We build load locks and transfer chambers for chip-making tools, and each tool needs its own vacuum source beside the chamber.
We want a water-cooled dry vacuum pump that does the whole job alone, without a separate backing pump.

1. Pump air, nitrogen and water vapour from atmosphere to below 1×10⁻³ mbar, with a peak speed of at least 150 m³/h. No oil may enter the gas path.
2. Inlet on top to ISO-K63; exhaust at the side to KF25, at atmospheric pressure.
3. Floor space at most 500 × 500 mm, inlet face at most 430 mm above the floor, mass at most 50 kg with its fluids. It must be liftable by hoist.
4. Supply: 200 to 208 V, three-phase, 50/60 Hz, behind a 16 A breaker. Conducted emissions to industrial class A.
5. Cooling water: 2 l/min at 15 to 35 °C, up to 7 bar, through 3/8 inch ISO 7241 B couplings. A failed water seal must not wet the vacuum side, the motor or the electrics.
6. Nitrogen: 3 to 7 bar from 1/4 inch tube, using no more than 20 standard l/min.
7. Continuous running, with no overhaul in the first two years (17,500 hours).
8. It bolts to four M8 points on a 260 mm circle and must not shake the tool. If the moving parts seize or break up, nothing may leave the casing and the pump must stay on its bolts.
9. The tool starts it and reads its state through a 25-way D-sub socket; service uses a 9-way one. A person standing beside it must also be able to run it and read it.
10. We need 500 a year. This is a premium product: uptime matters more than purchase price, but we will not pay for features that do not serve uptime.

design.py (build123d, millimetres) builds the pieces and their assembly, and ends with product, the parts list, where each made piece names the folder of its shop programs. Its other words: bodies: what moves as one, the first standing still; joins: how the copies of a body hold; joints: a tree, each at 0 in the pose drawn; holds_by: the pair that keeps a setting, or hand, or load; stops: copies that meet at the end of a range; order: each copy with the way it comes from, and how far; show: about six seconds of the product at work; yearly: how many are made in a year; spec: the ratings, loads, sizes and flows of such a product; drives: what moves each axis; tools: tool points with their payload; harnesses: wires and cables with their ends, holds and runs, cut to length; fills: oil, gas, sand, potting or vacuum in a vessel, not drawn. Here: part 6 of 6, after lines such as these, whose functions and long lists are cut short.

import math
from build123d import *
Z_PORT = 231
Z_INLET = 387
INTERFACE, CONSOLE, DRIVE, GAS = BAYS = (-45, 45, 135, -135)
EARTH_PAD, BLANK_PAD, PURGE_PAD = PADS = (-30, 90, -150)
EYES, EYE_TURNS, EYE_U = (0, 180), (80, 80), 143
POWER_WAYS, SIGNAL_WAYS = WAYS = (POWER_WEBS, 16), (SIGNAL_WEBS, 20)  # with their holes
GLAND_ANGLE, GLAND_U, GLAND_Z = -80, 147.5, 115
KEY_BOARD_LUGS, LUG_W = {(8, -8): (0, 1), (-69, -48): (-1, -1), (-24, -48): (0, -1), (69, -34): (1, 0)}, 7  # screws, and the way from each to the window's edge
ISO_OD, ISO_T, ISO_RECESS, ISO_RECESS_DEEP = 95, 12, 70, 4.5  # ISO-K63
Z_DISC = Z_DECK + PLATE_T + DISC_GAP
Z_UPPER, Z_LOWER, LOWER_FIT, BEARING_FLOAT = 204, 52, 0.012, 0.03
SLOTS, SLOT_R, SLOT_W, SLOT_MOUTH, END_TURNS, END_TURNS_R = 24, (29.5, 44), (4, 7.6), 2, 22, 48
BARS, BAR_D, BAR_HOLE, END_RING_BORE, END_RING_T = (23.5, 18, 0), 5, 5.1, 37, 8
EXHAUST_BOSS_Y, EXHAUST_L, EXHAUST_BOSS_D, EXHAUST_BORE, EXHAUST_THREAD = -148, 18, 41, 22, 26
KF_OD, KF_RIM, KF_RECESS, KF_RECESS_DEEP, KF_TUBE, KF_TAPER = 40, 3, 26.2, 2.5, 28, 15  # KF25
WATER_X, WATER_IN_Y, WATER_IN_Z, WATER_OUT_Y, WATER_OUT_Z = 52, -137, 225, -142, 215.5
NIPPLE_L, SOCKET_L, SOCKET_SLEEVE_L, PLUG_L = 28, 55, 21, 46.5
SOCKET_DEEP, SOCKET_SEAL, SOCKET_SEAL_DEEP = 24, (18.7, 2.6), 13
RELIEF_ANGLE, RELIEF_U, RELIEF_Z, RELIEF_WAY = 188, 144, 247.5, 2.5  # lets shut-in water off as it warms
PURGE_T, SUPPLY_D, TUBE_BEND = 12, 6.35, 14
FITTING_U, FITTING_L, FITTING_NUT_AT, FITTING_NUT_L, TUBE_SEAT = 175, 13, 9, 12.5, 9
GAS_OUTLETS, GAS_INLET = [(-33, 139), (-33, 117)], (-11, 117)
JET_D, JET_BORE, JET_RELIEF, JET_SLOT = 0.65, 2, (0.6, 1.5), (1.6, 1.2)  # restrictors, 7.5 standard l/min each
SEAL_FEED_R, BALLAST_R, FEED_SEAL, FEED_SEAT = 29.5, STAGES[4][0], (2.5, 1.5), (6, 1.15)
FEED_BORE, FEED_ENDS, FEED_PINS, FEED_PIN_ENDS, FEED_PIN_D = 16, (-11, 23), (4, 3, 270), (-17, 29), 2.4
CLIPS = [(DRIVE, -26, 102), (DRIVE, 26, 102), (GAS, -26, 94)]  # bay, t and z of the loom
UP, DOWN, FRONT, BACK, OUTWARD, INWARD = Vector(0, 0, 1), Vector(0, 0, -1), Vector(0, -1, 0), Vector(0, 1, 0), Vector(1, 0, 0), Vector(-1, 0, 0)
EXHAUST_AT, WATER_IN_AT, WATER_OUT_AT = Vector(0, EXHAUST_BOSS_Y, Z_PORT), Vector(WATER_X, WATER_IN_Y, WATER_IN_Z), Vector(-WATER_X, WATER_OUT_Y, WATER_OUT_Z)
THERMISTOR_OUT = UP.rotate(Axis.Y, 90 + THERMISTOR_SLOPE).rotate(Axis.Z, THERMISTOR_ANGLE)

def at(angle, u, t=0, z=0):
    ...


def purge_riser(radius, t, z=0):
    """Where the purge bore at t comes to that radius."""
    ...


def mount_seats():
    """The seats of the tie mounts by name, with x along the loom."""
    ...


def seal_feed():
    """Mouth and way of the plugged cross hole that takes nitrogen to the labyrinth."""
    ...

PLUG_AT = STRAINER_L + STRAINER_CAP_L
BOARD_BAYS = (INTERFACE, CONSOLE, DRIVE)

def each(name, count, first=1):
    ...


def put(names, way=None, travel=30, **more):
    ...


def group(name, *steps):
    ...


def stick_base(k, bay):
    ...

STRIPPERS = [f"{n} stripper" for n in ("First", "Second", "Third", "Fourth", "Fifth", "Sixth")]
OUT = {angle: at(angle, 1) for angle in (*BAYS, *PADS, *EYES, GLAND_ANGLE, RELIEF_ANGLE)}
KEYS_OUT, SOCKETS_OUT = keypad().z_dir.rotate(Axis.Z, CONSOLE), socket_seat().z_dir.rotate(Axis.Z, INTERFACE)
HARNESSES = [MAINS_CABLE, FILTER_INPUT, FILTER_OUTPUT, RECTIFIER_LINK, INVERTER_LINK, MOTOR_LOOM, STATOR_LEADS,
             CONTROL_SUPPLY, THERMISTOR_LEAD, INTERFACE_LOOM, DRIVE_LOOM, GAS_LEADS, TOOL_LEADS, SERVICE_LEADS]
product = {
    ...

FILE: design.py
    # Not listed: vacuum-grade thread locker on the screws on, over and under the rotor and on those of the buffer caps and feet, sealant on the nipple and the plugs of the cross holes,
    # and thermal paste under the power module and the rectifier and round the thermistor's tip
    "joins": [
        ["Inlet neck-1", "Upper housing-1", "weld"],  # TIG, all round on the vacuum side
        ["Gallery lid-1", "Body-1", "stir"],
        *[[valve, "Body-1", "press"] for valve in ("Water relief valve-1", *each("Purge check valve", 2))],
        *[[ring, cap, "snap"] for ring, cap in zip(each("Buffer retaining ring", 4), each("Buffer cap", 4))],
        *[[rubber, cap, "press"] for rubber, cap in zip(each("Buffer rubber", 4), each("Buffer cap", 4))],  # pushed in by hand
        ["Outer drag stator-1", "Upper housing-1", "press"],  # shrunk in
        *[[name + "-1", "Channel plate-1", "press"] for name in STRIPPERS],  # each with a gauge in its slot, which lines it up with the channel
        ["Plate dowel-1", "Body-1", "press"],
        ["Rotor drum-1", "Rotor disc-1", "press"],  # shrunk in before the disc's underside is faced
        ["Shaft-1", "Rotor disc-1", "press"],  # the disc slides on when 50 K warmer, and a puller on its rim draws it off
        *[["Rotor washer-1", copy, "press"] for copy in ("Shaft-1", "Rotor disc-1")],  # drawn down by the nut
        *[[copy, "Shaft-1", "press"] for copy in ("Motor rotor core-1", "Oil flinger-1", "Balance ring-1", *each("Upper bearing inner ring", 3), "Lower bearing inner ring-1")],
        *[[bar, ring, "braze"] for bar in each("Cage bar", BARS[1]) for ring in each("Cage ring", 2)],
        ["Motor stator core-1", "Motor sleeve-1", "press"],  # shrunk in
        ["Stator snap ring-1", "Motor sleeve-1", "snap"],
        *[[copy, other, "glue"] for copy in each("Slot liner", SLOTS) + each("Slot wedge", SLOTS) for other in ("Motor stator core-1", "Motor winding-1")],  # impregnating varnish
        ["Winding protector-1", "Motor winding-1", "glue"],  # laced on and varnished with it
        ["Oil nozzle-1", "Shaft-1", "press"],
        ["Oil cup-1", "Sump plate-1", "press"],
        ["Water strainer-1", "Strainer body-1", "press"],
        *[[f"Tube nut-{k}", tube, "crimp"] for k, tube in enumerate(["Seal purge tube-1", "Ballast tube-1"] * 2, 1)],  # the ferrules are swaged on, and the nut turns behind them
        ["Dust plug-1", "Supply nut-1", "press"],
        ["Fascia-1", "Console cover-1", "glue"],
        *[[pipe, "Fascia-1", "glue"] for pipe in each("Light pipe", 3)],
        ["Tie base-1", "Interface cover-1", "glue"], *[[base, "Console cover-1", "glue"] for base in each("Tie base", 3, 2)],
        ["Display-1", "Control board-1", "solder"],
        ["Power module-1", "Inverter board-1", "solder"],
        ["Filter choke-1", "Filter board-1", "solder"],  # its header is bedded in silicone adhesive
    ],
    "joints": [
        {"name": "rotor", "type": "hinge", "on": "frame", "moves": "rotor", "at": [0, 0, Z_UPPER], "axis": list(DOWN)},  # clockwise from above
        # Springs inside the couplings return the sleeve and shut the poppets, which the mating halves push open
        {"name": "socket release", "type": "slide", "on": "frame", "moves": "socket sleeve", "at": [-WATER_X, WATER_OUT_Y - NIPPLE_L - SOCKET_L, WATER_OUT_Z], "axis": list(BACK), "range": [0, 5], "holds_by": "hand"},
        {"name": "plug valve", "type": "slide", "on": "frame", "moves": "plug poppet", "at": [WATER_X, WATER_IN_Y - PLUG_AT - PLUG_L, WATER_IN_Z], "axis": list(BACK), "range": [0, 3], "holds_by": "load"},
        {"name": "socket valve", "type": "slide", "on": "frame", "moves": "socket poppet", "at": list(WATER_OUT_AT + FRONT * (NIPPLE_L + SOCKET_L - SOCKET_DEEP)), "axis": list(BACK), "range": [0, 3], "holds_by": "load"},
    ],
    "stops": [
        *[{"joint": "socket release", "at": end, "between": ["Water socket sleeve-1", "Water socket-1"]} for end in (0, 5)],
        *[{"joint": "plug valve", "at": end, "between": ["Water plug poppet-1", "Water plug-1"]} for end in (0, 3)],
        *[{"joint": "socket valve", "at": end, "between": ["Water socket poppet-1", "Water socket-1"]} for end in (0, 3)],
    ],
    # 3 kW at 18,000 rpm, direct
    "drives": [{"joint": "rotor", "by": ["Motor stator core-1", "Motor rotor core-1"], "rated": 1.6, "peak": 2.4, "speed": 108000, "brake": False}],
    "tools": [{"on": "Inlet neck-1", "at": [0, 0, Z_INLET], "payload_kg": 10}],  # a valve and line on the inlet flange, an estimate
    "fills": [{"in": "Motor sleeve-1", "of": "perfluoropolyether oil", "litres": 0.15}],
    # Supplies: 200/208 V three-phase, 10 A, from the tool's breaker and emergency stop, by the grey cable to terminal block, filter board and rectifier;
    # 290 V link, 11 A, from the rectifier by the link choke and the supply board to the inverter board; 24 V, 1 A, from the supply board to the control board.
    # Motor: inverter board, feedthrough, winding. Purge valve, flow switch (warning) and thermostat (trip on loss of water): six wires of the drive and gas loom to the control board.
    # Winding protector (trip): 15 V, 4.5 mA, on the link's minus, by the feedthrough to the inverter board; only optocouplers join that side to what can be touched.
    # Bearing thermistor (warns at 85 C, trips at 100): control board.
    # Start, stop and status: D-sub sockets, interface board, control board, inverter board. Earth: to the body.
    "harnesses": HARNESSES,
    "order": [
        put("Body"), put("Gallery lid", UP), put("Water relief valve", OUT[RELIEF_ANGLE]), put(each("Purge check valve", 2), OUT[PURGE_PAD], 40), put("Plate dowel", UP),
        put(each("Buffer cap", 4), DOWN), put(each("Buffer cap screw", 4), DOWN, 50), *[put([f"Buffer {n}-{k}" for n in ("rubber", "socket plate")], DOWN, 45) for k in range(1, 5)],
        put(each("Buffer stop", 4), DOWN), put(each("Buffer retaining ring", 4), DOWN),

        # The whole rotor, with disc and drum, is trimmed to G2.5 on the balancing machine, and parted again at the hub to go in
        group("shaft", put("Motor rotor core"), put(each("Cage bar", BARS[1]), UP, 80), put("Cage ring-1", DOWN), put("Cage ring-2", UP), put("Shaft", UP, 170), put("Oil flinger", UP, 170),
              put("Balance ring", DOWN, 100), put("Trim screw-3", DOWN, 80), put("Oil filter", DOWN), put("Oil nozzle", DOWN)),
        put("Oil return sleeve", UP, 80), put("@shaft", DOWN, 320),
        *[put([f"Upper bearing outer ring-{k}", f"Upper bearing inner ring-{k}"], UP, 150) for k in (1, 2, 3)],
        group("shaft seal", put("Seal housing"), put("Seal housing plug", -seal_feed()[1])),
        put(["Seal sleeve-1", "Bearing shim-1"], UP, 110), put(["Seal housing O-ring-1", "Purge O-ring-1"], UP, 100), put("@shaft seal", UP, 110), put(each("Seal housing screw", 4), UP, 50),
        group("stator", put("Motor stator core"), put(each("Slot liner", SLOTS), UP, 70), put("Motor winding", in_place="wound"), put(each("Slot wedge", SLOTS), UP, 90), put("Winding protector", DOWN)),
        group("motor", put("Motor sleeve"), put("@stator", DOWN, 190), put("Stator snap ring", DOWN, 100),
              *[put(name + " O-ring", UP, 110) for name in ("Lower guard", "Lower jacket", "Upper jacket", "Upper guard")]),
        put("@motor", DOWN, 200), put(each("Sleeve screw", 8), DOWN), put(["Motor feedthrough-1", "Feedthrough insulator-1", *each("Feedthrough pin", FEED_PINS[1]), *each("Feedthrough signal pin", 2)], OUT[DRIVE], 100),
        put("Motor plug-1", path=[list(OUT[DRIVE] * -6.5), list(DOWN * 80)]),
        put("Bearing plate", DOWN, 80), put(each("Bearing plate screw", 6), DOWN, 70),
        put("Spring retainer", DOWN, 70), put(each("Retainer screw", 3), DOWN, 60), put("Wave washer", DOWN, 60),
        put(["Lower bearing outer ring-1", "Lower bearing inner ring-1"], DOWN, 70), put("Bearing lock nut", DOWN, 60),
        group("sump", put("Sump plate"), put(["Oil cup-1", "Sump O-ring-1"], UP), put("Plug sealing ring-2", DOWN), put("Oil plug-2", DOWN)),
        put("@sump", DOWN, 50), put(each("Sump screw", 8), DOWN), put("Plug sealing ring-1", OUT[GAS], 90), put("Oil plug-1", OUT[GAS], 90),
        put(each("Foot", 4), DOWN), put(each("Foot screw", 4), DOWN),
        group("channels", put("Channel plate"), put([name + "-1" for name in STRIPPERS], UP)),
        put(["Plate O-ring-1", "Purge O-ring-2"], UP, 100), put("@channels", UP, 100), put(each("Plate screw", 8), UP, 40), put(each("Inner plate screw", 4), UP, 45),
        group("impeller", put("Rotor disc"), put("Drum O-ring", UP, 40), put("Rotor drum", UP, 40), put(each("Drum screw", 8), UP, 70)),
        put("Rotor shim", UP, 70), put("Rotor key", BACK), put("@impeller", UP, 80), put("Hub O-ring", UP, 40),
        put("Rotor washer", UP, 40), put("Rotor nut-1", UP), put("Rotor nut-2", UP), put(each("Trim screw", 2), UP, 70),
        group("head", put("Upper housing"), put("Inlet neck", UP), put("Middle drag stator", DOWN, 100), put(each("Middle stator screw", 6), DOWN, 110), put("Outer drag stator", DOWN, 100),
              put("Inner drag stator", DOWN, 100), put(each("Inner stator screw", 6), DOWN, 110), put("Inlet screen", DOWN, 100), put(each("Screen screw", 4), DOWN, 110)),
        put("Housing O-ring", UP, 100), put("@head", UP, 100), put(each("Housing screw", 8), UP, 120),
        *[put(f"{name}-{k}", at(angle, 0, 1), 130) for name, (webs, _) in zip(("Grommet", "Signal grommet"), WAYS) for k, angle in enumerate(webs, 1)],
        *[put(f"{name}-{k}", seat.z_dir, 130) for k, seat in enumerate(mount_seats().values(), 1) for name in ("Tie mount", "Tie mount screw")],
        *[put(f"{name}-{k}", OUT[bay], 80) for k, (bay, *_) in enumerate(CLIPS, 1) for name in ("Cable clip", "Clip screw")],
        *[put(each("Standoff", 4, 1 + 4 * k), OUT[bay], 80) for k, bay in enumerate(BOARD_BAYS)],
        put(["Rectifier-1", "Mains terminal block-1", "Earth ring terminal-1"], OUT[INTERFACE], 80), put("Earth lock washer", OUT[INTERFACE], 80),
        put(["Rectifier screw-1", *each("Terminal screw", 2), "Earth screw-1"], OUT[INTERFACE], 80),
        put("Power module", OUT[DRIVE], 80), put(each("Module screw", 2), OUT[DRIVE], 80), put(["Link choke-1", "Link choke coil-1"], OUT[CONSOLE], 80), put(each("Choke screw", 4), OUT[CONSOLE], 80),
        put([f"Thermostat {n}-1" for n in ("body", "cap", "bracket", "tabs")], OUT[GAS], 80), put(each("Thermostat screw", 2), OUT[GAS], 80), put("Thermistor", THERMISTOR_OUT, 150),
        group("filter", put("Filter board"), put("Filter choke", OUT[INTERFACE])),
        *[put(board, OUT[bay], 70) for board, bay in zip(("@filter", "Supply board", "Inverter board"), BOARD_BAYS)],
        *[put(each("Board screw", 4, 1 + 4 * k), OUT[bay], 70) for k, bay in enumerate(BOARD_BAYS)],
        put("Motor plug-2", OUT[DRIVE], 60),
        group("sockets", put("Socket plate"), put(["Tool socket-1", "Service socket-1"], -SOCKETS_OUT), put(each("Jack post", 4), SOCKETS_OUT)),
        group("interface", put("Interface cover"), stick_base(1, INTERFACE), put("Interface board", -OUT[INTERFACE], 90), put(each("Board screw", 4, 13), -OUT[INTERFACE], 90),
              put("@sockets", SOCKETS_OUT, 50), put(each("Socket plate screw", 2), SOCKETS_OUT), put(each("Socket plate nut", 2), path=[list(SOCKETS_OUT * -16), list(OUT[INTERFACE] * -90)]),
              put("Connector tray", DOWN, 50), put(each("Tray screw", 2), OUT[INTERFACE]), put(["Cable gland-1", "Cable gland seal-1"], OUT[GLAND_ANGLE], 70)),
        group("controller", put("Control board"), put("Display", KEYS_OUT)),
        group("console", put("Console cover"), put("@controller", path=[list(KEYS_OUT * -12), list(OUT[CONSOLE] * -110)]),
              put(each("Board screw", len(KEY_BOARD_LUGS), 17), path=[list(KEYS_OUT * -15), list(OUT[CONSOLE] * -110)]),
              *[stick_base(k, CONSOLE) for k in (2, 3, 4)], put("Key mat", KEYS_OUT), put("Fascia", KEYS_OUT), put(each("Light pipe", 3), KEYS_OUT)),
        group("manifold", put("Gas manifold"), put(each("Manifold plug", 3), UP), put("Manifold plug-4", at(GAS, 0, 1)), put(each("Restrictor", 2), OUT[GAS]),
              put("Purge flow switch", -OUT[GAS]), put(each("Cartridge O-ring", 2) + each("Cartridge nose O-ring", 2), -OUT[GAS], 50), put(["Purge regulator-1", "Purge valve-1"], -OUT[GAS]),
              *[put(fitting, OUT[GAS]) for fitting in (*each("Tube fitting", 2, 3), "Supply fitting", "Gauge port sealing ring", "Gauge port screw")]),
        group("gas module", put("Gas cover"), put("@manifold", -OUT[GAS], 100), put(each("Manifold screw", 2), -OUT[GAS], 90), put("Gas panel", OUT[GAS]), put(each("Panel screw", 2), OUT[GAS])),
        *[put(gasket, OUT[bay], 70) for gasket, bay in zip(each("Cover gasket", 4), BAYS)],
        *[put(cover, OUT[bay], 70) for cover, bay in zip(("@interface", "@console", "Drive cover", "@gas module"), BAYS)],
        *[put(each("Cover screw", 4, 1 + 4 * k), OUT[bay], 40) for k, bay in enumerate(BAYS)],
        *[put(fitting, OUT[PURGE_PAD]) for fitting in each("Tube fitting", 2)],
        group("ballast line", put("Ballast tube"), put("Tube nut-2", -OUT[PURGE_PAD]), put("Tube nut-4", -OUT[GAS])),
        group("seal line", put("Seal purge tube"), put("Tube nut-1", -OUT[PURGE_PAD]), put("Tube nut-3", -OUT[GAS])),
        *[put(line, at((PURGE_PAD + GAS) / 2, 1), 60, turn={"at": list(at(PURGE_PAD, 160, 121.5)), "axis": list(UP), "angle": 2.4}) for line in ("@seal line", "@ballast line")],
        put("Supply nut", OUT[GAS]), put("Dust plug", OUT[GAS]),
        put("Exhaust O-ring", FRONT), put("Exhaust stub", FRONT),
        group("strainer", put("Strainer body"), put(["Water strainer-1", "Strainer cap O-ring-1"], FRONT, 40), put("Strainer cap", FRONT)),
        put("Water port O-ring", FRONT), put("@strainer", FRONT), put("Water plug O-ring", FRONT),
        put(["Water plug-1", "Water plug poppet-1"], FRONT), put("Water nipple", FRONT), put([f"Water socket{part}-1" for part in ("", " seal", " poppet", " sleeve")], FRONT),
        *[put(name, OUT[EARTH_PAD]) for name in ("Earth stud", "Earth washer-1", "Earth washer-2", "Earth spring washer", "Earth nut")],
        put("Eye shim", OUT[EYES[0]]), *[put(f"Lifting eye-{k}", OUT[angle]) for k, angle in enumerate(EYES, 1)],
        put("Cable tie", in_place="tied"),
    ],
    "show": [
        {"move": {"socket release": 5, "plug valve": 3, "socket valve": 3}, "seconds": 0.7},
        {"move": {"socket release": 0}, "seconds": 0.5},
        {"move": {"rotor": 180}, "seconds": 1.3},
        {"move": {"rotor": 1440}, "seconds": 3.5, "steady": True},
    ],
    "spec": {
        "grams": 43500,
        "size": [None, None, Z_INLET],
        "volts": 208, "watts": 3000, "rpm": 18000, "mbar": 0.0001, "range_c": [15, 120],
        "vacuum": ["Upper housing-1", "Inlet neck-1", "Channel plate-1", "Body-1"],
        "wetted": ["Inlet neck-1", "Upper housing-1", "Inlet screen-1", "Inner drag stator-1", "Middle drag stator-1", "Outer drag stator-1", "Rotor drum-1", "Rotor disc-1", "Rotor washer-1", "Shaft-1",
                   "Channel plate-1", *[name + "-1" for name in STRIPPERS], "Rotor shim-1", "Seal sleeve-1", "Seal housing-1", "Body-1", "Exhaust stub-1"],
        "meets": ["air", "N2", "water vapour"],
        "flows": [
            {"of": "air", "bar": 1, "in": [0, 0, Z_INLET - ISO_T / 2], "out": list(EXHAUST_AT + FRONT * (EXHAUST_L - KF_RIM)), "bore": 2},
            {"of": "water", "bar": 7, "in": list(WATER_IN_AT + FRONT * PLUG_AT), "out": list(WATER_OUT_AT + FRONT * NIPPLE_L), "bore": 6},
            {"of": "nitrogen", "bar": 7, "in": list(at(GAS, FITTING_U, *GAS_INLET)), "out": list(purge_riser(SEAL_FEED_R, PURGE_T, Z_PORT)), "bore": JET_D},  # 1.5 bar behind the regulator
        ],
        "loads": [{"joint": "rotor", "newton_metres": 2.4}, {"on": "Rotor disc-1", "newtons": 1300, "way": list(UP), "at": [0, 0, Z_DISC]}],  # peak torque, and the gas under the disc
        "mates": [["Inlet neck-1", "ISO-K63 flange", [0, 0, Z_INLET], list(UP)], ["Exhaust stub-1", "KF25 flange", [0, EXHAUST_BOSS_Y - EXHAUST_L, Z_PORT], list(FRONT)]],
    },
}
